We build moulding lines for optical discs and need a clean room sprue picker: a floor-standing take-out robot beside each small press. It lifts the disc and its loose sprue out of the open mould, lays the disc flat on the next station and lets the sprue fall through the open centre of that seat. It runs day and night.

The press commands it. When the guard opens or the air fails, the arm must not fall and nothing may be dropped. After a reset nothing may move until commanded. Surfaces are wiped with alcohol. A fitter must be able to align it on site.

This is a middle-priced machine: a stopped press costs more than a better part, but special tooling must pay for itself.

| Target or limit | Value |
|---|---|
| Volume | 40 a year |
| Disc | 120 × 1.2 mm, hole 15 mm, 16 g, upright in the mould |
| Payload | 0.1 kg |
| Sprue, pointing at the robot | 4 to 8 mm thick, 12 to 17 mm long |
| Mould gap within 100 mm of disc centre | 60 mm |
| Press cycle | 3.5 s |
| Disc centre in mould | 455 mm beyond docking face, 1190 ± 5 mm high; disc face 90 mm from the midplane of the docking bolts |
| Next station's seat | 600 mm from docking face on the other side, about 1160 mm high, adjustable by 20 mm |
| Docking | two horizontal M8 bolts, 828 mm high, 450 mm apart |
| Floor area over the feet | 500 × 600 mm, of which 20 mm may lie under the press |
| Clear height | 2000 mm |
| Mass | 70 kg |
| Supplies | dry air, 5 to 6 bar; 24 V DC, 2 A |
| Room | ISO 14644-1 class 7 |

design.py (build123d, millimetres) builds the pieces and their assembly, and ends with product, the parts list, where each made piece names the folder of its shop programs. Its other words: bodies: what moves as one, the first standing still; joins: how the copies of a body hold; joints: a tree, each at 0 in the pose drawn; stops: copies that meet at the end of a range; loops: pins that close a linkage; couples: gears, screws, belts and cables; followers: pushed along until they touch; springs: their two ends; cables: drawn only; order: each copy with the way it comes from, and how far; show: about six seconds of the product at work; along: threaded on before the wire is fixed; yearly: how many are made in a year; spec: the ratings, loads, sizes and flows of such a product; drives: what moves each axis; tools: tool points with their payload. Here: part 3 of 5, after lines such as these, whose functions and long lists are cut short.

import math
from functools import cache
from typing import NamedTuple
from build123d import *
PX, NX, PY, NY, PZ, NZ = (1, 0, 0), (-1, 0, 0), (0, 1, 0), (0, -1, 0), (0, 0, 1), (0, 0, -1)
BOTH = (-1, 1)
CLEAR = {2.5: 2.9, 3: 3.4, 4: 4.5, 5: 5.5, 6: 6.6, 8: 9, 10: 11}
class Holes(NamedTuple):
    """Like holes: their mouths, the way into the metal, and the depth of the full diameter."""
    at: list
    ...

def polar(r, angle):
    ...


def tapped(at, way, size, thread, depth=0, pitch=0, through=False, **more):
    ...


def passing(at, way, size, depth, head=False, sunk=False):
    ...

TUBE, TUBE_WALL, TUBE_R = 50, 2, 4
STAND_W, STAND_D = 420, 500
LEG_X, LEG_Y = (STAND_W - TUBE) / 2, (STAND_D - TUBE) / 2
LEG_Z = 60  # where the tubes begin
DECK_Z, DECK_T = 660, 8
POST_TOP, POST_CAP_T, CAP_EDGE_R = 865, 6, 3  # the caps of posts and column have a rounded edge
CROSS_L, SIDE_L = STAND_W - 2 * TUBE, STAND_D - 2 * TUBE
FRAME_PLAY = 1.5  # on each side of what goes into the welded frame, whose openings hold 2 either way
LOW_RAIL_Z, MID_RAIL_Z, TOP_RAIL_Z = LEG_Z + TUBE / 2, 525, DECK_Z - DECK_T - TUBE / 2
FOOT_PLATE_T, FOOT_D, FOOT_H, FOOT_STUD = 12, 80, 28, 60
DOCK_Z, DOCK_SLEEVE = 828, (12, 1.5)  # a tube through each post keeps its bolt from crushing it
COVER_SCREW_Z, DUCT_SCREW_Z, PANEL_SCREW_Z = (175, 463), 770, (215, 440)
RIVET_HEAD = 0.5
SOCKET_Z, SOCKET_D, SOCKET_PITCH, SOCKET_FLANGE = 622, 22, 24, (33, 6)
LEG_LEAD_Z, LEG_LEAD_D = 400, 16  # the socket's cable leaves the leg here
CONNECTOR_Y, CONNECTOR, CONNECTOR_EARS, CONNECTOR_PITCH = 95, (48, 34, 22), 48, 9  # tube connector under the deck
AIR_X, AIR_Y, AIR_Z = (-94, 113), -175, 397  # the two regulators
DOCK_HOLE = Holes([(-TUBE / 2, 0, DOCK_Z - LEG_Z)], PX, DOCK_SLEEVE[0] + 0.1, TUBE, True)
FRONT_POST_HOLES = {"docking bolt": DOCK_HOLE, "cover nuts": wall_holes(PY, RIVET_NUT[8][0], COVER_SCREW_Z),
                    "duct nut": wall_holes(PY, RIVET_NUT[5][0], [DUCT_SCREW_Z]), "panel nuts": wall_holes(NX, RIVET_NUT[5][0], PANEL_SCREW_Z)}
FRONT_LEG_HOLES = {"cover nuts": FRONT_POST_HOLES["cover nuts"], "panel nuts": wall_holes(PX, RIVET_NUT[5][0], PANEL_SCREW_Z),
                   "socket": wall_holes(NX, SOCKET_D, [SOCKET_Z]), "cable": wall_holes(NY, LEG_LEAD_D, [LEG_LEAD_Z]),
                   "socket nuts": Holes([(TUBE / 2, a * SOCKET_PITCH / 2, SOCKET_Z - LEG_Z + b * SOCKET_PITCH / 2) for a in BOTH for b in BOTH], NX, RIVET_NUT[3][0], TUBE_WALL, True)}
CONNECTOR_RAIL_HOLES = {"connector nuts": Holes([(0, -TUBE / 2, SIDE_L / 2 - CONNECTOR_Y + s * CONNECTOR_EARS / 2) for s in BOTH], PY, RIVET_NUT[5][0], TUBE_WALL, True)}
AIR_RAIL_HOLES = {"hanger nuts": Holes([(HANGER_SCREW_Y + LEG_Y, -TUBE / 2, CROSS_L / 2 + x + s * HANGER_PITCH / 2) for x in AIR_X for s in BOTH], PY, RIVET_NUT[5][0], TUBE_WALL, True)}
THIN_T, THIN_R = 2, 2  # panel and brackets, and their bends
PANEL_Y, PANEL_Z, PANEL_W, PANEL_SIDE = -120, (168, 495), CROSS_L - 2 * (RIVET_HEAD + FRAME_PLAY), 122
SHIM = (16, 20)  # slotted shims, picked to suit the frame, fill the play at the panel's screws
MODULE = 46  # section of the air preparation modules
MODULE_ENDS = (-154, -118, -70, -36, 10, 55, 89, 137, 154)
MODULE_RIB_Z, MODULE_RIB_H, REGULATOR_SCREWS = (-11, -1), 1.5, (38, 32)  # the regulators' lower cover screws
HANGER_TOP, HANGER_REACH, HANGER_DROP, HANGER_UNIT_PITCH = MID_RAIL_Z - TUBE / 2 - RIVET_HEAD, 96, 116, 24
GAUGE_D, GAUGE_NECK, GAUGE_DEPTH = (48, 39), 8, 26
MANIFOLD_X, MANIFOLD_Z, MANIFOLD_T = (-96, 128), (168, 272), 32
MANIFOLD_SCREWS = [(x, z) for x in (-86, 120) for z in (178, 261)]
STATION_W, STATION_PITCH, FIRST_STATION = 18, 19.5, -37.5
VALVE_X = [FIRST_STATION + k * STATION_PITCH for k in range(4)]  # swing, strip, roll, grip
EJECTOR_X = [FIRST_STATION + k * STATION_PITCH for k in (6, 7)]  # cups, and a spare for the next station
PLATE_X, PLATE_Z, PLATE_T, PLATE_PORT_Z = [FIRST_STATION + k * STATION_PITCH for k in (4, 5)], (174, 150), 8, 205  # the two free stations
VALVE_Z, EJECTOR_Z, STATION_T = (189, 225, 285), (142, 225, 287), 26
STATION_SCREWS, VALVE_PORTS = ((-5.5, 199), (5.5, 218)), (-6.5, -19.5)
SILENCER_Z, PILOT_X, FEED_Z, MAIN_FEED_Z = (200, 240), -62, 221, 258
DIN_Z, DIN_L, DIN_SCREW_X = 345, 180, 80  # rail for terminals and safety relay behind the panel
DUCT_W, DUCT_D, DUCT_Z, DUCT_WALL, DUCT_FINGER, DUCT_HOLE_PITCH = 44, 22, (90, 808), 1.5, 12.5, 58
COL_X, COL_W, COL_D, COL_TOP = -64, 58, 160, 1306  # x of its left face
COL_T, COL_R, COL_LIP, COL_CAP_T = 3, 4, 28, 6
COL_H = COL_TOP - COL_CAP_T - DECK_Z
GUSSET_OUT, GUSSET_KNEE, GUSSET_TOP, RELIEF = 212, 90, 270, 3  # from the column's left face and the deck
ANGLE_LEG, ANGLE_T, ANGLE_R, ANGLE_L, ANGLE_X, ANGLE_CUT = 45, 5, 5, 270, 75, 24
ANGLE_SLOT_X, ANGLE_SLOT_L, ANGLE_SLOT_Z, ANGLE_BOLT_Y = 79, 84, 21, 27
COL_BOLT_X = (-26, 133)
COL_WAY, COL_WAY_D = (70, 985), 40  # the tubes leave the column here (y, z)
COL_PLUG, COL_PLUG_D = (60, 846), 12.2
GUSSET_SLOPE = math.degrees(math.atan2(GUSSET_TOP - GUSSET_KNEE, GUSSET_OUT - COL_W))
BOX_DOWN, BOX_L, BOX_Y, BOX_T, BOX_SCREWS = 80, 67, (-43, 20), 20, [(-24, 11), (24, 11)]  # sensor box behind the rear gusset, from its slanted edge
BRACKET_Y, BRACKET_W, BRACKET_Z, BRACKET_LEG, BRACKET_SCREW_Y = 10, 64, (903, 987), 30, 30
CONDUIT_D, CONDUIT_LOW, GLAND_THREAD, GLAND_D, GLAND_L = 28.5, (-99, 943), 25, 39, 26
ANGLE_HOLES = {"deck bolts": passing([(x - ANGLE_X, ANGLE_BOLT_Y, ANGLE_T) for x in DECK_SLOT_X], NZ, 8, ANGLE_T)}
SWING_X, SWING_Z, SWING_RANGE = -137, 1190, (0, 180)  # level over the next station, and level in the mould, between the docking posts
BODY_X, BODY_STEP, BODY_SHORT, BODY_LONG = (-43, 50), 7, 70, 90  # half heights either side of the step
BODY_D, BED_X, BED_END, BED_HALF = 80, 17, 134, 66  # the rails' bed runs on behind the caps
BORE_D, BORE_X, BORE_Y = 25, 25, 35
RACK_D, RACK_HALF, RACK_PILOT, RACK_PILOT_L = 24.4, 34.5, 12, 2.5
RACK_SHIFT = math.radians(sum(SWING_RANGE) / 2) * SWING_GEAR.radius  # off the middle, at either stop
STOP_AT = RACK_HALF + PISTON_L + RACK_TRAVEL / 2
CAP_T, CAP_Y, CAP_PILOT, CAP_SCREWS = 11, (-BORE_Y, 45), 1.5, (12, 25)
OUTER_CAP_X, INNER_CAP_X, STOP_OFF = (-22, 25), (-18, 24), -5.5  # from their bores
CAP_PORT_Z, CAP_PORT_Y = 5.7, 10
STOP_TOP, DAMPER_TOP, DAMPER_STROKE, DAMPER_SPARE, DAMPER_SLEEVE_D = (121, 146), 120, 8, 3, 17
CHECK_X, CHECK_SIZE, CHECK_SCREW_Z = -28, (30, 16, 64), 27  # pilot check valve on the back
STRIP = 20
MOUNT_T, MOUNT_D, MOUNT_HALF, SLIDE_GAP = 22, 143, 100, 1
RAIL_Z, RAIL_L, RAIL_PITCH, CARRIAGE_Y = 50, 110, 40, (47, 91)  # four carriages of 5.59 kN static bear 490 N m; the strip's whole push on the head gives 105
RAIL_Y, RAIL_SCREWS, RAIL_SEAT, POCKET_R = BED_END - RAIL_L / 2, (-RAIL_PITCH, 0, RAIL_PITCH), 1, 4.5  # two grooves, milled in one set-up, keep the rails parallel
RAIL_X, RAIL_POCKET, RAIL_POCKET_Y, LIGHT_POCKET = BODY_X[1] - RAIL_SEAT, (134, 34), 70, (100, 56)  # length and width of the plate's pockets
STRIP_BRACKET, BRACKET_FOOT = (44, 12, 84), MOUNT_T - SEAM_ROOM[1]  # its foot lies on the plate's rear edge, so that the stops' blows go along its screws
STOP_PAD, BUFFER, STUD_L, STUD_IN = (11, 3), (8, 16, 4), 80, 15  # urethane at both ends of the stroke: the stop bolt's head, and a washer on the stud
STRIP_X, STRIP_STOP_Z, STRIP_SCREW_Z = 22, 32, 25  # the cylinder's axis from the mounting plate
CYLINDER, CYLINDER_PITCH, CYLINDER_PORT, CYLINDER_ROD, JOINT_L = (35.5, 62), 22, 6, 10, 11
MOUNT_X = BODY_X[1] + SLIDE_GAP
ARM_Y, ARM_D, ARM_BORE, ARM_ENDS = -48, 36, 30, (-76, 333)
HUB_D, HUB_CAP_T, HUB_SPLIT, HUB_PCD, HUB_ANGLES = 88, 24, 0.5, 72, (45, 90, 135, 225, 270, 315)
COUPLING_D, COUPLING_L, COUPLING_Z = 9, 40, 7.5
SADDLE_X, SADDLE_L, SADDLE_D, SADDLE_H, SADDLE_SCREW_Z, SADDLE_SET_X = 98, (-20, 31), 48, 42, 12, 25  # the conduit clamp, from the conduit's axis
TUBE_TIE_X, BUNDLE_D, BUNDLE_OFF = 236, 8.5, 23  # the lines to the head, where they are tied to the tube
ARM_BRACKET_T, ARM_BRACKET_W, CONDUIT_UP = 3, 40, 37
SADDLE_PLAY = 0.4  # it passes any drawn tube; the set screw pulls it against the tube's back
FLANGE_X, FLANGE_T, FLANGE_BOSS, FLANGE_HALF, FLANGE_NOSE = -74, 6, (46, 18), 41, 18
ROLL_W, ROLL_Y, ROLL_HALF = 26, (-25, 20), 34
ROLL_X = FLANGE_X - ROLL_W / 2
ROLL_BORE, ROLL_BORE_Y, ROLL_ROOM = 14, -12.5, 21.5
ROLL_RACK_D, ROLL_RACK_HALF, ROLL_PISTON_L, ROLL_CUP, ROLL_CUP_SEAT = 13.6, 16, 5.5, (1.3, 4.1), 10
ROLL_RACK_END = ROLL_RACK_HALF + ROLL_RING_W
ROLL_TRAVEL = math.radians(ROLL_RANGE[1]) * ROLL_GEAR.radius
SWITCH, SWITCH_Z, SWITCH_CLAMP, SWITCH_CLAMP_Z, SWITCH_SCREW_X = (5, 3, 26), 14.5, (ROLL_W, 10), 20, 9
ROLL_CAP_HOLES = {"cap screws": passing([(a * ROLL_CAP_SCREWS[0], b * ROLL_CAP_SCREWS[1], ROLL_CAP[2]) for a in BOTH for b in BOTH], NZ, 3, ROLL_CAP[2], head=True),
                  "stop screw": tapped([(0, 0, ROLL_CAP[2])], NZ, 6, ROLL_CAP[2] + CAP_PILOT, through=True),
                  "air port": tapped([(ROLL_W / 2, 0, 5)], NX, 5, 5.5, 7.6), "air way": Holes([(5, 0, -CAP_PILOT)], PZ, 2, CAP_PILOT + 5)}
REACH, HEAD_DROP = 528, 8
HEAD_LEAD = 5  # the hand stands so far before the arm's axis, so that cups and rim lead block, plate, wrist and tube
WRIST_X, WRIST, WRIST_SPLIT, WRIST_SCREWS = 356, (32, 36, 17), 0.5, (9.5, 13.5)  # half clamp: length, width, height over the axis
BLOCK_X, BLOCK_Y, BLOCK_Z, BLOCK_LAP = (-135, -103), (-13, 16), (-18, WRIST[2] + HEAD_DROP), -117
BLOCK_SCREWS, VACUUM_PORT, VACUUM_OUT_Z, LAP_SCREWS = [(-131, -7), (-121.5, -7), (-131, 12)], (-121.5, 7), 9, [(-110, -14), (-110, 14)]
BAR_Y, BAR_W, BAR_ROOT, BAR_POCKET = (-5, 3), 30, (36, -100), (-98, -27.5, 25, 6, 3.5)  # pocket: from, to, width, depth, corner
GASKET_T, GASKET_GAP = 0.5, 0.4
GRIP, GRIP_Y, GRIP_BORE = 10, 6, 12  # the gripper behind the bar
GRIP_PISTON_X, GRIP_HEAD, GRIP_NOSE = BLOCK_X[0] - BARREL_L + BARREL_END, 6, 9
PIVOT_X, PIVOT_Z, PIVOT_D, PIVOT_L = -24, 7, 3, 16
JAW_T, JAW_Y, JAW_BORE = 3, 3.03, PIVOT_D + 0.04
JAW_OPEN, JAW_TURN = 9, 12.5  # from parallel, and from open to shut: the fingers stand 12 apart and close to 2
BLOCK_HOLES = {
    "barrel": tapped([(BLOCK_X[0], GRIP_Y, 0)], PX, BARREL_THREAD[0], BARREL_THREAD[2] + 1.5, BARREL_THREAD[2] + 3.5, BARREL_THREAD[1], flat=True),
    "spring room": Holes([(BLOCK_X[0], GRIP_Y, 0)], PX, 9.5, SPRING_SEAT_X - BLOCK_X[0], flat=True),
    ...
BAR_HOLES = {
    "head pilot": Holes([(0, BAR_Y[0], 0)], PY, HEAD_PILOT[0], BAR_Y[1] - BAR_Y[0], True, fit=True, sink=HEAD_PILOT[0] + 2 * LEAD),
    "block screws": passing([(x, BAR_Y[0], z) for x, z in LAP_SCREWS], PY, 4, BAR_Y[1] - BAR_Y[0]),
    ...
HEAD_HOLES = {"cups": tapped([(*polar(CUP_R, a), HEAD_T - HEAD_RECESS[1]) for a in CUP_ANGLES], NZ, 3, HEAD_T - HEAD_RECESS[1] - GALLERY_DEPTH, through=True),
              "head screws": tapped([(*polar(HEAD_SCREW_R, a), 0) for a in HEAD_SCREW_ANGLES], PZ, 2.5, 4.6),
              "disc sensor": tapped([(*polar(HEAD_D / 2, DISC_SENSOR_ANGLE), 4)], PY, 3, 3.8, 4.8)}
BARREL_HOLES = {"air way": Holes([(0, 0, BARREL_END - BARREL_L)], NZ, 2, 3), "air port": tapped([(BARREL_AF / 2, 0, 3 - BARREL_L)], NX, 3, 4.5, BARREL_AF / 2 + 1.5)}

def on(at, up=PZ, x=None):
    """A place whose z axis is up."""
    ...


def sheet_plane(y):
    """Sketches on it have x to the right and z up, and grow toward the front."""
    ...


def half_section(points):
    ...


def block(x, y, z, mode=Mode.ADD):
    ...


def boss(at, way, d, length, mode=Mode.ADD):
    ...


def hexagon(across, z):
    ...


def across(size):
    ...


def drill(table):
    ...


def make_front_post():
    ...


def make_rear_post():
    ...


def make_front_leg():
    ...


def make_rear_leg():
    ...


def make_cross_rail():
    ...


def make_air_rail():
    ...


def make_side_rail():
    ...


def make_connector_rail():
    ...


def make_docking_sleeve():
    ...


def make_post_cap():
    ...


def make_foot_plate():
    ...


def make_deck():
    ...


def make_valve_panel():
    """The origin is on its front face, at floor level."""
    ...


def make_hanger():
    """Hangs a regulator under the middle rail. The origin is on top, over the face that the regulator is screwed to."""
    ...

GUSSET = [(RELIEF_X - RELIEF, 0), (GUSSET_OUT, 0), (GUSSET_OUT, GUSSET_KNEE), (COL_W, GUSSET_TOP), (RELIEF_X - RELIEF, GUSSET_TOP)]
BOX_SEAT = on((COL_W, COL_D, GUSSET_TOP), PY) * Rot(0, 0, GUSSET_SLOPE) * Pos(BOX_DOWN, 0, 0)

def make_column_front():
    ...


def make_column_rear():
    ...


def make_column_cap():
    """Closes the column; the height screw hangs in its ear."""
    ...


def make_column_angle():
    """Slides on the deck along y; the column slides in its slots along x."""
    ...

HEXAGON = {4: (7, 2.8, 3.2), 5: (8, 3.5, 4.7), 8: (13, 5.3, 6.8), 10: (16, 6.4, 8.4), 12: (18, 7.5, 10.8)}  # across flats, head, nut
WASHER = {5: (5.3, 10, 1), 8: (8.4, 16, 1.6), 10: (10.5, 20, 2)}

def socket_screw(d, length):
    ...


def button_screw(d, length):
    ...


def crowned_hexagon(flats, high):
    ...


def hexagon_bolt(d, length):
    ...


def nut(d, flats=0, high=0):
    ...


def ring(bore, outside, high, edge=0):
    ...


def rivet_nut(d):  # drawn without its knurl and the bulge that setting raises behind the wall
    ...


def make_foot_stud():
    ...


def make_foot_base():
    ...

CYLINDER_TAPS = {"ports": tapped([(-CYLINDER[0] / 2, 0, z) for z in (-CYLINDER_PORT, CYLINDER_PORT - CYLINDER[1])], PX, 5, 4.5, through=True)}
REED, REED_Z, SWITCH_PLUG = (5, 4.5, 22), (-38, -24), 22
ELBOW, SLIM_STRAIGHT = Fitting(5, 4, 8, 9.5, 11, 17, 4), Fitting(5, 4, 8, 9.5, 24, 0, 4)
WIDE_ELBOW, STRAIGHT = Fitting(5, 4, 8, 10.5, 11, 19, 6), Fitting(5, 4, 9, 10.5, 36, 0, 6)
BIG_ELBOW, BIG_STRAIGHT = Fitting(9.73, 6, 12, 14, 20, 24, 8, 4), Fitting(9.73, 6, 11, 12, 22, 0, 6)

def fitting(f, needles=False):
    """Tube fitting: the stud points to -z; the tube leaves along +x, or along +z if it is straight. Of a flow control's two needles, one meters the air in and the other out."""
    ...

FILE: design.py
@cache
def barrel_switch(thread, stud, d, high):
    with BuildPart() as switch:
        boss((0, 0, 0), NZ, thread, stud)
        extrude(hexagon(d, 0), amount=2.5)
        boss((0, 0, 2.5), PZ, 0.7 * d, high - 2.5)
    return switch.part


def make_coupling_clip():
    with BuildPart() as clip:
        block(across(17), across(4 * COUPLING_Z), (0, 11))
        fillet(clip.edges().filter_by(Axis.X).group_by(Axis.Z)[-1], 4)
        for s in BOTH:
            boss((-9, s * COUPLING_Z, 7), PX, COUPLING_D - 0.1, 18, Mode.SUBTRACT)
        block(across(18), across(6), (2, 11), Mode.SUBTRACT)
        drill({"screw": passing([(0, 0, 2)], NZ, 3, 2)})
    return clip.part


def make_coupling():
    """A mated M8 plug and socket."""
    half = [(2.5, COUPLING_L / 2), (3.5, COUPLING_L / 2 - 1), (COUPLING_D / 2, COUPLING_L / 2 - 7)]
    with BuildPart() as pair:
        revolve(half_section([(0, COUPLING_L / 2), *half, *[(r, -z) for r, z in half[::-1]], (0, -COUPLING_L / 2)]), Axis.Z)
    return pair.part


def make_gland():
    with BuildPart() as gland:
        revolve(half_section([(10.5, -11), (GLAND_THREAD / 2, -11), (GLAND_THREAD / 2, 0), (GLAND_D / 2, 0), (GLAND_D / 2, 6), (GLAND_D / 2 - 1.5, 7), (GLAND_D / 2 - 1.5, GLAND_L - 8),
                              (GLAND_D / 2, GLAND_L - 7), (GLAND_D / 2, GLAND_L - 1.5), (GLAND_D / 2 - 1.5, GLAND_L), (CONDUIT_D / 2 + 0.2, GLAND_L), (CONDUIT_D / 2 + 0.2, 6), (10.5, 6)]), Axis.Z)
    return gland.part


def make_column_plug():
    """An angled M12 plug in its socket; the lead leaves along +x."""
    with BuildPart() as plug:
        boss((0, 0, 0), NZ, 12, 9)
        boss((0, 0, 0), PZ, 16, 19)
        boss((0, 0, 11), PX, 14, 26)
    return plug.part


def open_grommet(hole, t):
    r = hole / 2
    with BuildPart() as grommet:
        revolve(half_section([(r - 2, -1.5), (r + 1.5, -1.5), (r + 1.5, 0), (r, 0), (r, t), (r + 1.5, t), (r + 1.5, t + 1.5), (r - 2, t + 1.5)]), Axis.Z)
    return grommet.part


TRIM_OUT, TRIM_IN, TRIM_WALL = 2, 5, 1.5


def edge_trim(path):
    """White U-section, drawn a little closer than the sheet that it grips; the sheet lies left of the path."""
    def band(out, inward):
        def side(by):
            turns = [(Vector(b) - Vector(a)).normalized().rotate(Axis.Z, -90) for a, b in zip(path, path[1:])]
            pairs = zip([turns[0], *turns], [*turns, turns[-1]])
            return [tuple(Vector(p) + (m + n) * (by / (1 + m.dot(n))))[:2] for p, (m, n) in zip(path, pairs)]
        return side(out) + side(-inward)[::-1]
    with BuildPart() as trim:
        with BuildSketch():
            Polygon(*band(TRIM_OUT, TRIM_IN), align=None)
        extrude(amount=COL_T / 2 + TRIM_WALL, both=True)
        with BuildSketch():
            Polygon(*band(0, TRIM_IN + 1), align=None)
        extrude(amount=COL_T / 2 - 0.02, both=True, mode=Mode.SUBTRACT)
    return trim.part


def gusset_trim(slope_length):
    run, rise = polar(slope_length, GUSSET_SLOPE)
    return edge_trim([(GUSSET_OUT, ANGLE_LEG + 2), GUSSET[2], (GUSSET_OUT - run, GUSSET_KNEE + rise)])


BOX_SOCKETS, BOX_PLUG = [(y, z) for z in (5.5, 14.5) for y in (-38, -29.5, -21, -12.5)], 11


def make_sensor_box():
    """Eight keyed plugs stand in its upper end; the trunk cable leaves the lower one."""
    with BuildPart() as case:
        block(across(BOX_L), BOX_Y, (0, BOX_T))
        fillet(case.edges().filter_by(Axis.X), 2)
        for y, z in BOX_SOCKETS:
            boss((-BOX_L / 2, y, z), NX, 7.5, BOX_PLUG)
        drill({"screws": passing([(x, y, BOX_T) for x, y in BOX_SCREWS], NZ, 4, BOX_T)})
    return case.part


@cache
def cable_tie(bundle, wide):
    with BuildPart() as tie:
        boss((0, 0, -wide / 2), PZ, bundle + 2, wide)
        block((-bundle / 2, -bundle / 2 - 1.3 * wide), across(1.4 * wide), across(1.4 * wide))
        boss((0, 0, -wide), PZ, bundle, 2 * wide, Mode.SUBTRACT)
    return tie.part


MARKER_L, MARKER_PITCH, SWITCH_LEAD_D = 24, 9, 3


def marker(d):
    return ring(d + 0.2, d + 1.2, MARKER_L)


def make_tube_tie():
    """Goes round the arm tube and the lines that lie on its front."""
    slant = math.degrees(math.acos((ARM_D - BUNDLE_D) / 2 / BUNDLE_OFF))
    with BuildPart() as tie:
        with BuildSketch():
            for t, mode in ((1, Mode.ADD), (0, Mode.SUBTRACT)):
                Circle(ARM_D / 2 + t, mode=mode)
                with Locations((BUNDLE_OFF, 0)):
                    Circle(BUNDLE_D / 2 + t, mode=mode)
                side = [polar(ARM_D / 2 + t, slant), tuple(Vector(BUNDLE_OFF, 0) + polar(BUNDLE_D / 2 + t, slant))[:2]]
                Polygon(*[(x, -y) for x, y in side], *side[::-1], align=None, mode=mode)
        extrude(amount=1.25, both=True)
        block((BUNDLE_OFF - 1, BUNDLE_OFF + 3), (-BUNDLE_D / 2 - 1.2, -BUNDLE_D / 2 - 5), across(4))
    return tie.part


FILTER_L = 36


def make_vacuum_filter():
    with BuildPart() as body:
        revolve(half_section([(2.1, 0), (4, 0), (4, 7), (5.5, 8), (5.5, FILTER_L - 8), (4, FILTER_L - 7), (4, FILTER_L), (2.1, FILTER_L)]), Axis.Z)
    return body.part


def make_sensor_plug():
    with BuildPart() as plug:
        block((-3, 15), (-3.5, 3.5), (0, 7))
        fillet(plug.edges().filter_by(Axis.X), 2)
    return plug.part


def make_wall_trim():
    return edge_trim([(0, 0), (COL_D - 24, 0)])


# ---- Bought units of the valve bay. The air preparation modules lie along x about their common axis
def screw_head(at, way, d):
    """Of a screw that comes with its unit."""
    boss(at, way, d, 0.3 * d)
    with Locations(on(at, way)):
        add(extrude(hexagon(d / 2, 0.1 * d), amount=d, mode=Mode.PRIVATE), mode=Mode.SUBTRACT)


def module_body(k):
    with BuildPart() as body:
        block(MODULE_ENDS[k:k + 2], across(MODULE), across(MODULE))
        chamfer(body.edges().filter_by(Axis.X), 3)
        chamfer(body.edges().filter_by(Plane.YZ), 0.8)
    return body.part


MODULE_X = [(a + b) / 2 for a, b in zip(MODULE_ENDS, MODULE_ENDS[1:])]
G8 = dict(size=9.73, pitch=0.907, through=True)  # G1/8 to ISO 228


def regulator_taps(x):
    return {"gauge": tapped([(x, -MODULE / 2, 0)], PY, thread=11, **G8), "hanger": tapped([(x + s * HANGER_UNIT_PITCH / 2, MODULE / 2, 0) for s in BOTH], NY, 5, 10, through=True)}


AIR_TAPS = {"ends": tapped([(MODULE_X[0], 0, -MODULE / 2), (MODULE_X[7], 0, -MODULE / 2)], PZ, thread=8, **G8),
            "branches": tapped([(MODULE_X[k], -MODULE / 2, 0) for k in (2, 5)], PY, thread=8, **G8),
            **{f"{name} {k}": holes for k, x in enumerate(AIR_X) for name, holes in regulator_taps(x).items()}}


def make_air_modules():
    """Shut-off, filter regulator, pilot branch, soft-start and dump valve, pressure switch, branch, gripper regulator and outlet, as one set."""
    with BuildPart() as row:
        add([module_body(k) for k in range(8)])
        for x in AIR_X:
            boss((x, 0, MODULE / 2), PZ, 38, 22)
            with BuildSketch(Plane.XY.offset(MODULE / 2 + 22)):
                with Locations((x, 0)):
                    Circle(15)
                    with PolarLocations(16, 12):
                        Circle(2.2, mode=Mode.SUBTRACT)
            extrude(amount=26)
        boss((AIR_X[0], 0, -MODULE / 2), NZ, 42, 14)
        boss((MODULE_X[0], 0, MODULE / 2), PZ, 24, 20)
        boss((MODULE_X[4], 0, MODULE / 2), PZ, 34, 30)
        block((MODULE_X[3] - 21, MODULE_X[3] + 21), (-MODULE / 2 - 10, 0), (-16, 0))
        block((MODULE_X[3] - 11, MODULE_X[3] + 11), (-MODULE / 2 - 8, 0), (-82, -16))  # the dump valve's coil
        block((MODULE_X[3] - 7, MODULE_X[3] + 7), (-MODULE / 2 - 16, -MODULE / 2), (-78, -46))
        for k in (0, 2, 4, 5, 7):  # a rib runs along the plain fronts
            block((MODULE_ENDS[k] + 1, MODULE_ENDS[k + 1] - 1), (-MODULE / 2 - MODULE_RIB_H, -MODULE / 2), MODULE_RIB_Z)
        for at in AIR_TAPS["branches"].at:
            boss(at, NY, 16, MODULE_RIB_H, Mode.SUBTRACT)
            for x, d in ((-10, 4), (0, 10), (10, 4)):  # the spare port's plug, between two screws
                screw_head((at[0] + x, 0, MODULE / 2), PZ, d)
        for x in AIR_X:
            for at in GridLocations(*REGULATOR_SCREWS, 2, 2):
                screw_head((x + at.position.X, -MODULE / 2, at.position.Y), NY, 5)
        drill(AIR_TAPS)
    return row.part


def make_filter_bowl():
    with BuildPart() as bowl:
        boss((0, 0, 0), NZ, 36, 78)
        fillet(bowl.edges().group_by(Axis.Z)[0], 10)
        boss((0, 0, -78), NZ, 16, 6)
        boss((0, 0, -84), NZ, 8, 8)
        boss((0, 0, 0), NZ, 31, 68, Mode.SUBTRACT)
    return bowl.part


def make_dump_pilot():
    with BuildPart() as pilot:
        block(across(42), (-10, 0), (0, 34))
        block(across(42), (0, 24), (MODULE / 2, 34))
        chamfer(pilot.edges().group_by(Axis.Y)[0], 1)
    return pilot.part


def make_switch_nipple():
    with BuildPart() as nipple:
        extrude(hexagon(14, 0), amount=7)
        boss((0, 0, 7), PZ, 10, 12)
    return nipple.part


@cache
def gauge_case(d):
    top = GAUGE_NECK + GAUGE_DEPTH
    with BuildPart() as case:
        block(across(14), across(14), (0, GAUGE_NECK))
        boss((0, 0, 0), NZ, G8["size"], 8)
        boss((0, 0, GAUGE_NECK), PZ, d - 2, GAUGE_DEPTH)
        boss((0, 0, top), NZ, d, 6)
        boss((0, 0, top), NZ, d - 5, 5, Mode.SUBTRACT)
        for x, high in ((-d / 5, 0.5), (0, 1.5), (d / 5, 0.5)):  # the pointer's arbor between the dial's two pegs
            boss((x, 0, top - 5), PZ, 1.5, high)
    return case.part


@cache
def gauge_dial(d):
    with BuildPart() as dial:
        with BuildSketch(Plane.XY.offset(GAUGE_NECK + GAUGE_DEPTH - 5)):
            Circle(d / 2 - 2.5)
            with PolarLocations(0.36 * d, 11, -45, 270, endpoint=True):
                Rectangle(0.09 * d, 0.025 * d, mode=Mode.SUBTRACT)
            with GridLocations(d / 5, 1, 3, 1):
                Circle(0.75, mode=Mode.SUBTRACT)
        extrude(amount=0.5)
    return dial.part


@cache
def gauge_pointer(d):
    with BuildPart() as pointer:
        with BuildSketch(Plane.XY.offset(GAUGE_NECK + GAUGE_DEPTH - 4.5)):
            Circle(0.06 * d)
            Polygon((0.15 * d, 0.1 * d), (0.1 * d, 0.15 * d), (-0.26 * d, -0.25 * d), (-0.25 * d, -0.26 * d), align=None)
            Circle(0.75, mode=Mode.SUBTRACT)
        extrude(amount=0.8)
    return pointer.part


MANIFOLD_TAPS = {"stations": tapped([(x + a, -MANIFOLD_T, z) for x in VALVE_X + EJECTOR_X for a, z in STATION_SCREWS], PY, 3, 7, through=True),
                 "exhausts": tapped([(MANIFOLD_X[0], -MANIFOLD_T / 2 - 2, z) for z in SILENCER_Z], PX, thread=8, **G8),
                 "main feed": tapped([(MANIFOLD_X[0], -MANIFOLD_T / 2, MAIN_FEED_Z)], PX, thread=7, **G8), "pilot feed": tapped([(PILOT_X, -MANIFOLD_T, FEED_Z)], PY, thread=8, **G8),
                 "gripper feed": tapped([(MANIFOLD_X[1], -MANIFOLD_T / 2, FEED_Z)], NX, 5, 6, through=True)}


def make_manifold():
    """The origin is on the panel, at floor level. A plug between the third and fourth station parts the gallery: the left end feeds swing, strip and roll, the right end grip and ejectors.
    The pilot air has a gallery of its own."""
    with BuildPart() as base:
        block(MANIFOLD_X, (-MANIFOLD_T, 0), MANIFOLD_Z)
        block((MANIFOLD_X[0] + 26, MANIFOLD_X[1]), (-MANIFOLD_T + 6, 0), (MANIFOLD_Z[1], MANIFOLD_Z[1] + 16))  # wiring channel
        for x, low in zip(PLATE_X, PLATE_Z):  # blanking plates; the longer one has a plugged supply port
            block((x - STATION_W / 2, x + STATION_W / 2), (-MANIFOLD_T - PLATE_T, -MANIFOLD_T), (low, MANIFOLD_Z[1]))
        screw_head((PLATE_X[1], -MANIFOLD_T - PLATE_T, PLATE_PORT_Z), NY, 12)
        for x in (MANIFOLD_X[0] + 20, FIRST_STATION - STATION_PITCH / 2, MANIFOLD_X[1] - 17):
            block((x - 0.4, x + 0.4), (-MANIFOLD_T, 1 - MANIFOLD_T), MANIFOLD_Z, Mode.SUBTRACT)
        drill({"screws": passing([(x, -MANIFOLD_T, z) for x, z in MANIFOLD_SCREWS], PY, 5, MANIFOLD_T), **MANIFOLD_TAPS})
    return base.part


def station_taps(low, ports):
    return {"ports": tapped([(0, y, low) for y in ports], PZ, 5, 5, through=True)}


VALVE_TAPS, EJECTOR_TAPS = station_taps(VALVE_Z[0], VALVE_PORTS), station_taps(EJECTOR_Z[0], [-STATION_T / 2])


def station(z, taps):
    """The origin is on the manifold's face, at floor level."""
    with BuildPart() as body:
        block(across(STATION_W), (-STATION_T, 0), z[:2])
        boss((0, -STATION_T, z[0] + 20), NY, 5 if taps is VALVE_TAPS else 11, 4)  # manual override, or the ejector's filter cap
        drill({"screws": passing([(x, -STATION_T, z) for x, z in STATION_SCREWS], PY, 3, STATION_T), **taps})
    return body.part


def make_station_coil():
    with BuildPart() as coil:
        block(across(STATION_W), (-STATION_T, 0), (0, VALVE_Z[2] - VALVE_Z[1]))
        block(across(STATION_W - 3), (-STATION_T - 5, -STATION_T), (16, 34))  # keyed plug
        block(across(STATION_W - 3), (-STATION_T - 2, -STATION_T), (38, 54))
        for s in BOTH:
            boss((4 * s, -STATION_T, 8), NY, 4, 1.5)
            screw_head((4 * s, -STATION_T, 13), NY, 3)
    return coil.part


def make_silencer():
    with BuildPart() as silencer:
        boss((0, 0, 0), NZ, G8["size"], 6)
        extrude(hexagon(12, 0), amount=3)
        block((-7, 18), across(14), (3, 18))
        boss((18, 0, 10.5), PX, 19, 46)
        boss((64, 0, 10.5), PX, 11, 4)
    return silencer.part


def din_section(length, play, at=0):
    """Top-hat rail to EN 60715, 35 x 7.5."""
    side = [(-play, 13.5 + play), (6.5 - play, 13.5 + play), (6.5 - play, 17.5 + play), (7.5 + play, 17.5 + play)]
    with BuildPart() as bar:
        with BuildSketch(Plane.YZ.offset(at)):
            Polygon(*side, *[(y, -z) for y, z in side[::-1]], align=None)
        extrude(amount=length / 2, both=True)
    return bar.part


def make_din_rail():
    with BuildPart() as rail:
        add(din_section(DIN_L, 0))
        block(across(DIN_L), (1, 8), across(25), Mode.SUBTRACT)
        drill({"screws": passing([(s * DIN_SCREW_X, 0, 0) for s in BOTH], PY, 4, 1)})
    return rail.part


TERMINALS, TERMINAL_WAYS, RELAY, TERMINALS_X, RELAY_X = (125, 42, 48), 32, (22.5, 96, 100), -12, 63


def din_unit(size, ways):
    with BuildPart() as unit:
        block(across(size[0]), (4, size[1]), across(size[2]))
        chamfer(unit.edges().filter_by(Axis.X).group_by(Axis.Y)[-1], 8)
        add(din_section(size[0], 0), mode=Mode.SUBTRACT)
        pitch = size[0] / ways
        drill({side: Holes([((k + 0.5) * pitch - size[0] / 2, size[1] - 18, s * size[2] / 2) for k in range(ways)], (0, 0, -s), 3.2, 7, True) for side, s in (("top", 1), ("bottom", -1))})
    return unit.part


def make_interface_socket():
    with BuildPart() as socket:
        with BuildSketch():
            RectangleRounded(SOCKET_FLANGE[0], SOCKET_FLANGE[0], 4)
        extrude(amount=3)
        boss((0, 0, -14), PZ, SOCKET_D - 0.4, 14 + SOCKET_FLANGE[1])
        boss((0, 0, -6), PZ, SOCKET_D - 5, 6 + SOCKET_FLANGE[1], Mode.SUBTRACT)
        block(across(2), (SOCKET_D / 2 - 4, SOCKET_D / 2 - 1), (-6, SOCKET_FLANGE[1]))  # its key
        drill({"screws": passing([(a * SOCKET_PITCH / 2, b * SOCKET_PITCH / 2, 3) for a in BOTH for b in BOTH], NZ, 3, 3)})
    return socket.part


def make_duct():
    """Slotted wiring duct without its lid. The origin is on its back, at floor level."""
    with BuildPart() as duct:
        with BuildSketch(sheet_plane(0)):
            with Locations((0, sum(DUCT_Z) / 2)):
                Rectangle(DUCT_W, DUCT_Z[1] - DUCT_Z[0])
            free = [z for k in range(25) if min(abs((z := DUCT_Z[1] - 12 - k * DUCT_HOLE_PITCH / 2) - s) for s in (*COVER_SCREW_Z, DUCT_SCREW_Z)) > 16 for z in [(k % 2, z)]]
            with Locations(*[(0, z) for odd, z in free if odd]):
                SlotOverall(13, 7, 90, mode=Mode.SUBTRACT)
            with Locations(*[(0, z) for odd, z in free if not odd]):
                Circle(2.25, mode=Mode.SUBTRACT)
            with Locations(*[(0, z) for z in COVER_SCREW_Z]):
                Circle(CLEAR[8] / 2, mode=Mode.SUBTRACT)
            with Locations((0, DUCT_SCREW_Z)):
                Circle(CLEAR[5] / 2, mode=Mode.SUBTRACT)
        extrude(amount=DUCT_WALL)
        for x in (-DUCT_W / 2, DUCT_W / 2 - DUCT_WALL):
            with BuildSketch(Plane.YZ.offset(x)):
                with Locations((-DUCT_D / 2, sum(DUCT_Z) / 2)):
                    Rectangle(DUCT_D, DUCT_Z[1] - DUCT_Z[0])
                with Locations((-DUCT_D, sum(DUCT_Z) / 2)):
                    with GridLocations(1, DUCT_FINGER, 1, int((DUCT_Z[1] - DUCT_Z[0]) / DUCT_FINGER) - 1):
                        Rectangle(2 * (DUCT_D - 5), 5, mode=Mode.SUBTRACT)
            extrude(amount=DUCT_WALL)
    return duct.part


CONNECTOR_WAYS = [((k - 2) * CONNECTOR_PITCH, (s * CONNECTOR_PITCH - CONNECTOR[2]) / 2) for s in BOTH for k in range(5)]
CONNECTOR_TUBES = 6 * [(6, 4)] + [(6, 3)] + 3 * [(4, 4)]  # behind and in front: swing, strip and roll; grip; cups, the spare ejector and a free way


def make_tube_connector():
    """The origin is on its mounting face."""
    with BuildPart() as connector:
        block(across(CONNECTOR[0]), across(CONNECTOR[1]), (-CONNECTOR[2], 0))
        fillet(connector.edges().filter_by(Axis.Y), 2)
        with BuildSketch():
            SlotCenterToCenter(CONNECTOR_EARS, 14, 90)
        extrude(amount=-3)
        drill({"screws": passing([(0, s * CONNECTOR_EARS / 2, 0) for s in BOTH], NZ, 5, 3),
               **{(x, s, z): Holes([(x, s * CONNECTOR[1] / 2, z)], (0, -s, 0), d + 0.2, 12, True) for (x, z), tubes in zip(CONNECTOR_WAYS, CONNECTOR_TUBES) for s, d in zip((1, -1), tubes)}})
    return connector.part


def make_port_plug():
    with BuildPart() as plug:
        boss((0, 0, 0), NZ, 5, 4)
        add(crowned_hexagon(8, 3.5))
    return plug.part


def make_panel_shim():
    """Its slot opens toward +x."""
    with BuildPart() as shim:
        with BuildSketch():
            RectangleRounded(SHIM[1], SHIM[0], 2)
            SlotCenterPoint((SHIM[1] / 2, 0), (0, 0), CLEAR[5], mode=Mode.SUBTRACT)
        extrude(amount=FRAME_PLAY)
    return shim.part


def make_tie_mount():
    with BuildPart() as mount:
        block(across(13), across(19), (0, 2))
        block(across(9), across(9), (2, 6))
        block(across(9), across(5), (2, 4.5), Mode.SUBTRACT)
    return mount.part


# ---- Places
def seats(holes, under=0):
    """Where the screws of these holes bear, with washers or plates of that thickness under their heads."""
    way = Vector(holes.way)
    return [on(Vector(at) + way * ((holes.head[1] if holes.head else 0) - under), -way) for at in holes.at]


def at_each(frames, places, shape):
    return [frame * place * shape for frame in frames for place in places]


def round_line(points, k):
    before, here, after = map(Vector, points[k - 1:k + 2])
    way = (here - before).normalized() + (after - here).normalized()
    return on(here, way, way.cross(Vector(PY)) if abs(way.X) > 1 else way.cross(Vector(PZ)))


HERE = [Location()]
FRONT_POST, FRONT_LEG = Pos(-LEG_X, -LEG_Y, LEG_Z), Pos(LEG_X, -LEG_Y, LEG_Z)
CORNERS = [(a * LEG_X, b * LEG_Y) for a in BOTH for b in BOTH]
AIR_RAIL = on((-CROSS_L / 2, -LEG_Y, MID_RAIL_Z), PX, PY)
CONNECTOR_RAIL, CONNECTOR_AT = on((-LEG_X, SIDE_L / 2, TOP_RAIL_Z), NY), Pos(-LEG_X, CONNECTOR_Y, TOP_RAIL_Z - TUBE / 2 - RIVET_HEAD)
DUCT = Pos(-LEG_X, -STAND_D / 2 - RIVET_HEAD, 0)
PANEL, AIR = Pos(0, PANEL_Y, 0), Pos(0, AIR_Y, AIR_Z)
HANGERS = [Pos(x, AIR_Y + MODULE / 2, HANGER_TOP) for x in AIR_X]
VALVES, EJECTORS = [[PANEL * Pos(x, -MANIFOLD_T, 0) for x in xs] for xs in (VALVE_X, EJECTOR_X)]
DIN = PANEL * Pos(0, THIN_T, DIN_Z)
GAUGES = [AIR * on((x, -MODULE / 2, 0), NY) for x in AIR_X]
SOCKET = on((STAND_W / 2 + RIVET_HEAD, -LEG_Y, SOCKET_Z), PX)
COLUMN = Pos(COL_X, 0, DECK_Z)
ANGLES = [Location((ANGLE_X, 0, DECK_Z), (0, 0, 180)), Pos(ANGLE_X, COL_D, DECK_Z)]
SIDES = [(x, y, s) for y, s in ((0, -1), (COL_D, 1)) for x in COL_BOLT_X]
UNIT = Pos(SWING_X, 0, SWING_Z)
MOUNT = UNIT * Pos(MOUNT_X, 0, 0)
BRACKET = MOUNT * Pos(0, MOUNT_D, 0)
STRIP_CYLINDER = BRACKET * on((-STRIP_X, STRIP_BRACKET[1], 0), NY)
RAILS = [UNIT * on((RAIL_X, RAIL_Y, s * RAIL_Z), PX) for s in BOTH]
REAR_STOP = UNIT * on((MOUNT_X - STRIP_X, BED_END + STOP_PAD[1] + HEXAGON[8][1], STRIP_STOP_Z), NY)
STROKE_BUFFER = BRACKET * on((-STRIP_X, STRIP_BRACKET[1] + STRIP, -STRIP_STOP_Z), PY)
OVER = Rot(0, 180, 0)
STOP_CAPS = [UNIT * Pos(-BORE_X, BORE_Y, BODY_SHORT), UNIT * Pos(-BORE_X, BORE_Y, -BODY_SHORT) * OVER]
DAMPER_CAPS = [UNIT * Pos(BORE_X, BORE_Y, BODY_LONG), UNIT * Pos(BORE_X, BORE_Y, -BODY_LONG) * OVER]
STOPS = [UNIT * on((STOP_OFF - BORE_X, BORE_Y, s * STOP_AT), (0, 0, s)) for s in (1, -1)]
DAMPERS = [UNIT * on((BORE_X, BORE_Y, s * (STOP_AT + DAMPER_SPARE)), (0, 0, s)) for s in (1, -1)]
RACKS = [UNIT * Pos(BORE_X, BORE_Y, -RACK_SHIFT), UNIT * Pos(-BORE_X, BORE_Y, RACK_SHIFT) * OVER]
RACK_ENDS = [rack * end for rack in RACKS for end in (Pos(0, 0, RACK_HALF), OVER * Pos(0, 0, RACK_HALF))]
SHAFT = UNIT * on((0, 0, 0), NY)
ARM = UNIT * Pos(0, ARM_Y, 0)
ALONG = ARM * on((0, 0, 0), PX, NY)  # z along the arm, x to the front
HUB_CAP_AT = ARM * on((0, 0, 0), NY)
SADDLE, FLANGE, ROLL = ARM * Pos(SADDLE_X, -SADDLE_PLAY / 2, 0), ARM * Pos(FLANGE_X, 0, 0), ARM * Pos(ROLL_X, 0, 0)
COVER = ROLL * Pos(-ROLL_W / 2, 0, 0)
ROLL_CAPS = [ROLL * Location((0, ROLL_BORE_Y, s * ROLL_HALF), (90 - 90 * s, 0, 0)) for s in (1, -1)]
ROLL_RACK_AT = ROLL * on((0, ROLL_BORE_Y, ROLL_TRAVEL / 2), PZ, NY)
ROLL_RACK_ENDS = [ROLL_RACK_AT * end * Pos(0, 0, ROLL_RACK_END) for end in (Location(), OVER)]
ROLL_STOP_L, ROLL_STOP_AT = 35, ROLL_RACK_END + ROLL_PISTON_L + ROLL_TRAVEL / 2
GLANDS = [on((CONDUIT_LOW[0], BRACKET_Y, CONDUIT_LOW[1]), NY), SADDLE * on((0, -SADDLE_D / 2 - ARM_BRACKET_T, CONDUIT_UP), NY)]
WRIST_AT, HAND = ARM * Pos(WRIST_X, 0, 0), ARM * Pos(REACH, -HEAD_LEAD, -HEAD_DROP)
HEAD_AT = HAND * on((0, BAR_Y[0] - GASKET_GAP, 0), NY)
BARREL_AT, PISTON_AT = [HAND * on((x, GRIP_Y, 0), PX, PZ) for x in (BLOCK_X[0], GRIP_PISTON_X)]
JAWS = [HAND * on((PIVOT_X, JAW_Y + JAW_T, s * PIVOT_Z), NY) * Rot(0, 0, s * JAW_OPEN) for s in (1, -1)]
FEET = [Pos(x, y, FOOT_H) for x, y in CORNERS]
*VALVE_FITTINGS, PORT_PLUG = [valve * port for valve in VALVES for port in seats(VALVE_TAPS["ports"])]
EJECTOR_ELBOWS = [ejector * on((0, -STATION_T / 2, EJECTOR_Z[0]), NZ, (-1, -1, 0)) for ejector in EJECTORS]
MAIN_FEED, PILOT_FEED, GRIPPER_FEED = [PANEL * on(h.at[0], -Vector(h.way), PZ) for h in (MANIFOLD_TAPS[f"{name} feed"] for name in ("main", "pilot", "gripper"))]
BRANCHES = [AIR * on(at, NY, way) for at, way in zip(AIR_TAPS["branches"].at, (NZ, (-1, 0, -1.4)))]
AIR_INLET, AIR_OUTLET = [AIR * port for port in seats(AIR_TAPS["ends"])]
STRIP_CONTROLS = [STRIP_CYLINDER * on(at, NX, NY) for at in CYLINDER_TAPS["ports"].at]
STRIP_SWITCHES = [STRIP_CYLINDER * on((0, s * (CYLINDER[0] / 2 - REED[1]), z), (0, s, 0)) for s, z in zip(BOTH, REED_Z)]
SWING_CONTROLS = [cap * on((0, CAP_Y[1], CAP_PORT_Z), PY, NX if k % 2 else PX) for k, cap in enumerate(STOP_CAPS + DAMPER_CAPS)]
SWING_SWITCHES = [stop * Pos(0, 0, top - STOP_AT) for stop, top in zip(STOPS, STOP_TOP)]
CHECK_VALVE, COLUMN_PLUG = UNIT * Pos(CHECK_X, BODY_D, 0), on((COL_X, *COL_PLUG), NX, NZ)
COUPLINGS = [HUB_CAP_AT * on((0, s * COUPLING_Z, HUB_CAP_T + 7), PX) for s in (1, -1)]
ROLL_ELBOWS = [ROLL * on((ROLL_W / 2, ROLL_BORE_Y, s * (ROLL_HALF + ROLL_CAP_HOLES["air port"].at[0][2])), PX, PY) for s in (1, -1)]
ROLL_SWITCHES = [ROLL * on((0, ROLL_Y[0] + SWITCH[1], s * SWITCH_Z), NY, (s, 0, 0)) for s in (1, -1)]
SWITCH_PLUGS = [ROLL * on((2, -36, 12), (0.3, 0, -1), PY), ROLL * on((-2, -26, -78), (1, 0, -0.2), PY)]
VACUUM_ELBOW, VACUUM_NIPPLE = HAND * on((*VACUUM_PORT, BLOCK_Z[1]), PZ, NX), HAND * seats(BLOCK_HOLES["vacuum outlet"])[0]
GRIP_ELBOW, HEAD_ELBOW = BARREL_AT * on(BARREL_HOLES["air port"].at[0], PX, NY), HAND * on(BAR_HOLES["vacuum port"].at[0], PY, (-1, 0, 0.3))

SPRUE_SWITCH, DISC_SENSOR = HAND * seats(BLOCK_HOLES["sprue switch"])[0], HEAD_AT * seats(HEAD_HOLES["disc sensor"])[0]
SENSOR_PLUG, VACUUM_FILTER, SENSOR_BOX = DISC_SENSOR * Pos(0, 0, 6), VACUUM_ELBOW * on((12, 0, 14.5), (1, 0, 0.26), PY), COLUMN * BOX_SEAT
TRIM_L = (234, 28)
TRUNK_WAY = [(-165, -88, 545), (-140, -112, 610), (-137, -114, 655), (-134, -80, 696), (-130, -35, 705), (-116, 45, 702), (-102, 130, 697), (-68, 196, 703), (0, 216, 722), (72, 208, 748),
             (122, 188, 786), (126, 160, 826), (98, 130, 868), (50, 112, 898), (2, 104, 912)]
ARM_WAY = [(-22, -46, 1230), (-4, -55, 1224), (12, -66, 1213), (47, -72, 1200), (58, -72, 1196), (SWING_X + TUBE_TIE_X, ARM_Y - BUNDLE_OFF, SWING_Z), (130, -71, 1192), (163, -68, 1205), (184, -60, 1222), (196, -54, 1230)]
RISER_X, RISER_Y, RISER_TIE_Z = -LEG_X, 185, 372  # the valves' tubes climb the rear post
VALVE_MARKERS = [on((-49 + k * MARKER_PITCH, -204, 121), (-0.45, -1, -0.05)) for k in range(len(VALVE_FITTINGS))]
EJECTOR_MARKERS = [on(at, (-0.85, -0.45, -0.25)) for at in ((51, -194, 127), (69, -200, 127))]
LEAD_MARKERS = [on((-172, -80, 1192), (-0.6, -0.1, -0.85)), on((-175, -79, 1165), (-0.12, 0, -1))]

if __name__ == "__main__":
    assembly = Compound(children=[
        FRONT_POST * make_front_post(),  # Front post-1
        Pos(-LEG_X, LEG_Y, LEG_Z) * make_rear_post(),  # Rear post-1
        FRONT_LEG * make_front_leg(),  # Front leg-1
        Pos(LEG_X, LEG_Y, LEG_Z) * make_rear_leg(),  # Rear leg-1
        *at_each(HERE, [on((-CROSS_L / 2, y, z), PX, PY) for y, z in ((-LEG_Y, LOW_RAIL_Z), (LEG_Y, LOW_RAIL_Z), (LEG_Y, MID_RAIL_Z))], make_cross_rail()),  # Cross rail
        AIR_RAIL * make_air_rail(),  # Air rail-1
        *at_each(HERE, [on((s * LEG_X, SIDE_L / 2, z), NY) for s, z in ((-1, LOW_RAIL_Z), (1, LOW_RAIL_Z), (1, TOP_RAIL_Z))], make_side_rail()),  # Side rail
        CONNECTOR_RAIL * make_connector_rail(),  # Connector rail-1
        *at_each(HERE, [on((-STAND_W / 2, s * LEG_Y, DOCK_Z), PX) for s in BOTH], make_docking_sleeve()),  # Docking sleeve
        *at_each(HERE, [Pos(-LEG_X, s * LEG_Y, POST_TOP - POST_CAP_T) for s in BOTH], make_post_cap()),  # Post cap
        *at_each(HERE, [Pos(x, y, LEG_Z - FOOT_PLATE_T) for x, y in CORNERS], make_foot_plate()),  # Foot plate
        Pos(0, 0, DECK_Z - DECK_T) * make_deck(),  # Deck-1
        *at_each(FEET, HERE, make_foot_stud()),  # Foot stud
        *at_each(FEET, HERE, make_foot_base()),  # Foot base
        *at_each(HERE, [on((x, y, LEG_Z - FOOT_PLATE_T), NZ) for x, y in CORNERS], nut(12)),  # Foot nut
        *at_each([FRONT_POST, FRONT_LEG], seats(FRONT_POST_HOLES["cover nuts"]), rivet_nut(8)),  # Cover rivet nut
        *at_each([FRONT_POST], seats(FRONT_POST_HOLES["duct nut"]) + seats(FRONT_POST_HOLES["panel nuts"]), rivet_nut(5)),  # Rivet nut
        *at_each([FRONT_LEG], seats(FRONT_LEG_HOLES["panel nuts"]), rivet_nut(5)),  # Rivet nut
        *at_each([AIR_RAIL], seats(AIR_RAIL_HOLES["hanger nuts"]), rivet_nut(5)),  # Rivet nut
        *at_each([CONNECTOR_RAIL], seats(CONNECTOR_RAIL_HOLES["connector nuts"]), rivet_nut(5)),  # Rivet nut
        CONNECTOR_AT * make_tube_connector(),  # Tube connector-1
        *at_each([CONNECTOR_RAIL], seats(CONNECTOR_RAIL_HOLES["connector nuts"], RIVET_HEAD + 3), button_screw(5, 16)),  # Connector screw
        on((LEG_X, TUBE / 2 - LEG_Y, LEG_LEAD_Z), NY) * open_grommet(LEG_LEAD_D, TUBE_WALL),  # Leg grommet-1
        DUCT * make_duct(),  # Wiring duct-1
        *[frame * seat * ring(*WASHER[8]) for frame, t in ((FRONT_POST, DUCT_WALL), (FRONT_LEG, 0)) for seat in seats(FRONT_POST_HOLES["cover nuts"], RIVET_HEAD + t)],  # Cover washer
        *[frame * seat * socket_screw(8, 20) for frame, t in ((FRONT_POST, DUCT_WALL), (FRONT_LEG, 0)) for seat in seats(FRONT_POST_HOLES["cover nuts"], RIVET_HEAD + t + WASHER[8][2])],  # Cover screw
        *at_each([FRONT_POST], seats(FRONT_POST_HOLES["duct nut"], RIVET_HEAD + DUCT_WALL), ring(*WASHER[5])),  # Duct washer
        *at_each([FRONT_POST], seats(FRONT_POST_HOLES["duct nut"], RIVET_HEAD + DUCT_WALL + WASHER[5][2]), button_screw(5, 16)),  # Duct screw
        *at_each([FRONT_POST], seats(DOCK_HOLE), hexagon_bolt(8, 120)),  # Docking bolt
        on((TUBE / 2 - LEG_X, -LEG_Y, DOCK_Z), PX) * ring(*WASHER[8]),  # Docking washer-1
        *[on((TUBE / 2 - LEG_X + WASHER[8][2] + k * HEXAGON[8][2], -LEG_Y, DOCK_Z), PX) * nut(8) for k in (0, 1)],  # Docking nut
        SOCKET * make_interface_socket(),  # Interface socket-1
        *at_each([FRONT_LEG], seats(FRONT_LEG_HOLES["socket nuts"]), rivet_nut(3)),  # Socket rivet nut
        *at_each([FRONT_LEG], seats(FRONT_LEG_HOLES["socket nuts"], RIVET_HEAD + 3), button_screw(3, 12)),  # Socket screw
        *at_each(HERE, [Pos(x, y, LEG_Z + TUBE) for x, y in ((94, -211), (99, -232))], make_tie_mount()),  # Tie mount

        PANEL * make_valve_panel(),  # Valve panel-1
        *[on((s * PANEL_W / 2, -LEG_Y, z), (s, 0, 0)) * make_panel_shim() for s in BOTH for z in PANEL_SCREW_Z],  # Panel shim
        *[on((s * (PANEL_W / 2 - THIN_T), -LEG_Y, z), (-s, 0, 0)) * button_screw(5, 16) for s in BOTH for z in PANEL_SCREW_Z],  # Panel screw
        PANEL * make_manifold(),  # Manifold-1
        *[PANEL * on((x, -MANIFOLD_T, z), NY) * socket_screw(5, 40) for x, z in MANIFOLD_SCREWS],  # Manifold screw
        *[PANEL * on((x, THIN_T, z), PY) * nut(5) for x, z in MANIFOLD_SCREWS],  # Manifold nut
        VALVES[0] * station(VALVE_Z, VALVE_TAPS),  # Swing valve-1
        VALVES[0] * Pos(0, 0, VALVE_Z[1]) * make_station_coil(),  # Swing valve coil-1
        *at_each(VALVES[1:], HERE, station(VALVE_Z, VALVE_TAPS)),  # Valve
        *at_each(VALVES[1:], [Pos(0, 0, VALVE_Z[1])], make_station_coil()),  # Valve coil
        *at_each(EJECTORS, HERE, station(EJECTOR_Z, EJECTOR_TAPS)),  # Ejector
        *at_each(EJECTORS, [Pos(0, 0, EJECTOR_Z[1])], make_station_coil()),  # Ejector coil
        *at_each(VALVES + EJECTORS, [on((x, -STATION_T, z), NY) for x, z in STATION_SCREWS], socket_screw(3, 30)),  # Valve screw
        *at_each(VALVE_FITTINGS, HERE, fitting(STRAIGHT)),  # Valve fitting
        PORT_PLUG * make_port_plug(),  # Port plug-1
        *at_each(EJECTOR_ELBOWS, HERE, fitting(ELBOW)),  # Ejector elbow
        *at_each(VALVE_MARKERS, HERE, marker(STRAIGHT.tube)),  # Valve tube marker
        *at_each(EJECTOR_MARKERS, HERE, marker(ELBOW.tube)),  # Ejector tube marker
        *[PANEL * on(at, NX, NY) * make_silencer() for at in MANIFOLD_TAPS["exhausts"].at],  # Silencer
        MAIN_FEED * fitting(BIG_ELBOW),  # Main feed elbow-1
        PILOT_FEED * fitting(BIG_ELBOW),  # Feed elbow-1
        GRIPPER_FEED * fitting(WIDE_ELBOW),  # Gripper feed elbow-1
        DIN * make_din_rail(),  # Terminal rail-1
        *[PANEL * on((s * DIN_SCREW_X, 0, DIN_Z), NY) * button_screw(4, 8) for s in BOTH],  # Terminal rail screw
        *[DIN * on((s * DIN_SCREW_X, 1, 0), PY) * nut(4) for s in BOTH],  # Terminal rail nut
        DIN * Pos(TERMINALS_X, 0, 0) * din_unit(TERMINALS, TERMINAL_WAYS),  # Terminal strip-1
        DIN * Pos(RELAY_X, 0, 0) * din_unit(RELAY, 4),  # Safety relay-1
        *at_each(HANGERS, HERE, make_hanger()),  # Regulator hanger
        *at_each([AIR_RAIL], seats(AIR_RAIL_HOLES["hanger nuts"], RIVET_HEAD + THIN_T), socket_screw(5, 16)),  # Hanger screw
        AIR * make_air_modules(),  # Air modules-1
        AIR * Pos(AIR_X[0], 0, -MODULE / 2 - 14) * make_filter_bowl(),  # Filter bowl-1
        AIR * Pos(MODULE_X[3], -MODULE / 2, 0) * make_dump_pilot(),  # Dump valve pilot-1
        AIR * on((MODULE_X[4], -MODULE / 2, 8), NY) * make_switch_nipple(),  # Pressure switch nipple-1
        *at_each([AIR], seats(AIR_TAPS["hanger 0"], THIN_T) + seats(AIR_TAPS["hanger 1"], THIN_T), button_screw(5, 10)),  # Regulator screw
        GAUGES[0] * gauge_case(GAUGE_D[0]),  # Main gauge-1
        GAUGES[0] * gauge_dial(GAUGE_D[0]),  # Main dial-1
        GAUGES[0] * gauge_pointer(GAUGE_D[0]),  # Main pointer-1
        GAUGES[1] * gauge_case(GAUGE_D[1]),  # Gripper gauge-1
        GAUGES[1] * gauge_dial(GAUGE_D[1]),  # Gripper dial-1
        GAUGES[1] * gauge_pointer(GAUGE_D[1]),  # Gripper pointer-1
        *at_each(BRANCHES, HERE, fitting(BIG_ELBOW)),  # Feed elbow
        AIR_INLET * fitting(BIG_STRAIGHT._replace(tube=8)),  # Air inlet-1
        AIR_OUTLET * fitting(BIG_STRAIGHT),  # Air outlet-1

        COLUMN * make_column_front(),  # Column front-1
        COLUMN * make_column_rear(),  # Column rear-1
        COLUMN * Pos(0, 0, COL_H) * make_column_cap(),  # Column cap-1
        *at_each(ANGLES, HERE, make_column_angle()),  # Column angle
        *at_each(ANGLES, seats(ANGLE_HOLES["deck bolts"]), button_screw(8, 25)),  # Deck bolt
        *at_each(ANGLES, [on((x, y, -DECK_T), NZ) for x, y, _ in ANGLE_HOLES["deck bolts"].at], ring(*WASHER[8])),  # Deck washer
        *at_each(ANGLES, [on((x, y, -DECK_T - WASHER[8][2]), NZ) for x, y, _ in ANGLE_HOLES["deck bolts"].at], nut(8)),  # Deck nut
        *[on((x, y + s * ANGLE_T, DECK_Z + ANGLE_SLOT_Z), (0, s, 0)) * ring(*WASHER[8]) for x, y, s in SIDES],  # Column washer
        *[on((x, y + s * (ANGLE_T + WASHER[8][2]), DECK_Z + ANGLE_SLOT_Z), (0, s, 0)) * socket_screw(8, 20) for x, y, s in SIDES],  # Column bolt
        *[on((x, y - s * COL_T, DECK_Z + ANGLE_SLOT_Z), (0, -s, 0)) * nut(8) for x, y, s in SIDES],  # Column nut
        COLUMN * on((0, COL_T / 2, 0), NY) * gusset_trim(TRIM_L[0]),  # Front trim-1
        COLUMN * on((0, COL_D - COL_T / 2, 0), NY) * gusset_trim(TRIM_L[1]),  # Rear trim-1
        SENSOR_BOX * make_sensor_box(),  # Sensor box-1
        *[SENSOR_BOX * Pos(x, y, BOX_T) * socket_screw(4, 30) for x, y in BOX_SCREWS],  # Sensor box screw
        *[SENSOR_BOX * on((x, y, -COL_T), NZ) * nut(4) for x, y in BOX_SCREWS],  # Sensor box nut
        *[round_line(TRUNK_WAY, k) * cable_tie(26, 3.6) for k in (3, 11)],  # Trunk tie
        on((RISER_X, RISER_Y, RISER_TIE_Z), PZ, NX) * cable_tie(26, 3.6),  # Trunk tie-3
        COLUMN * on((COL_W - COL_T / 2, 12, GUSSET_TOP + RELIEF), PX, PY) * make_wall_trim(),  # Wall trim-1
        on((COL_X, *COL_WAY), PX) * open_grommet(COL_WAY_D, COL_T),  # Column grommet-1
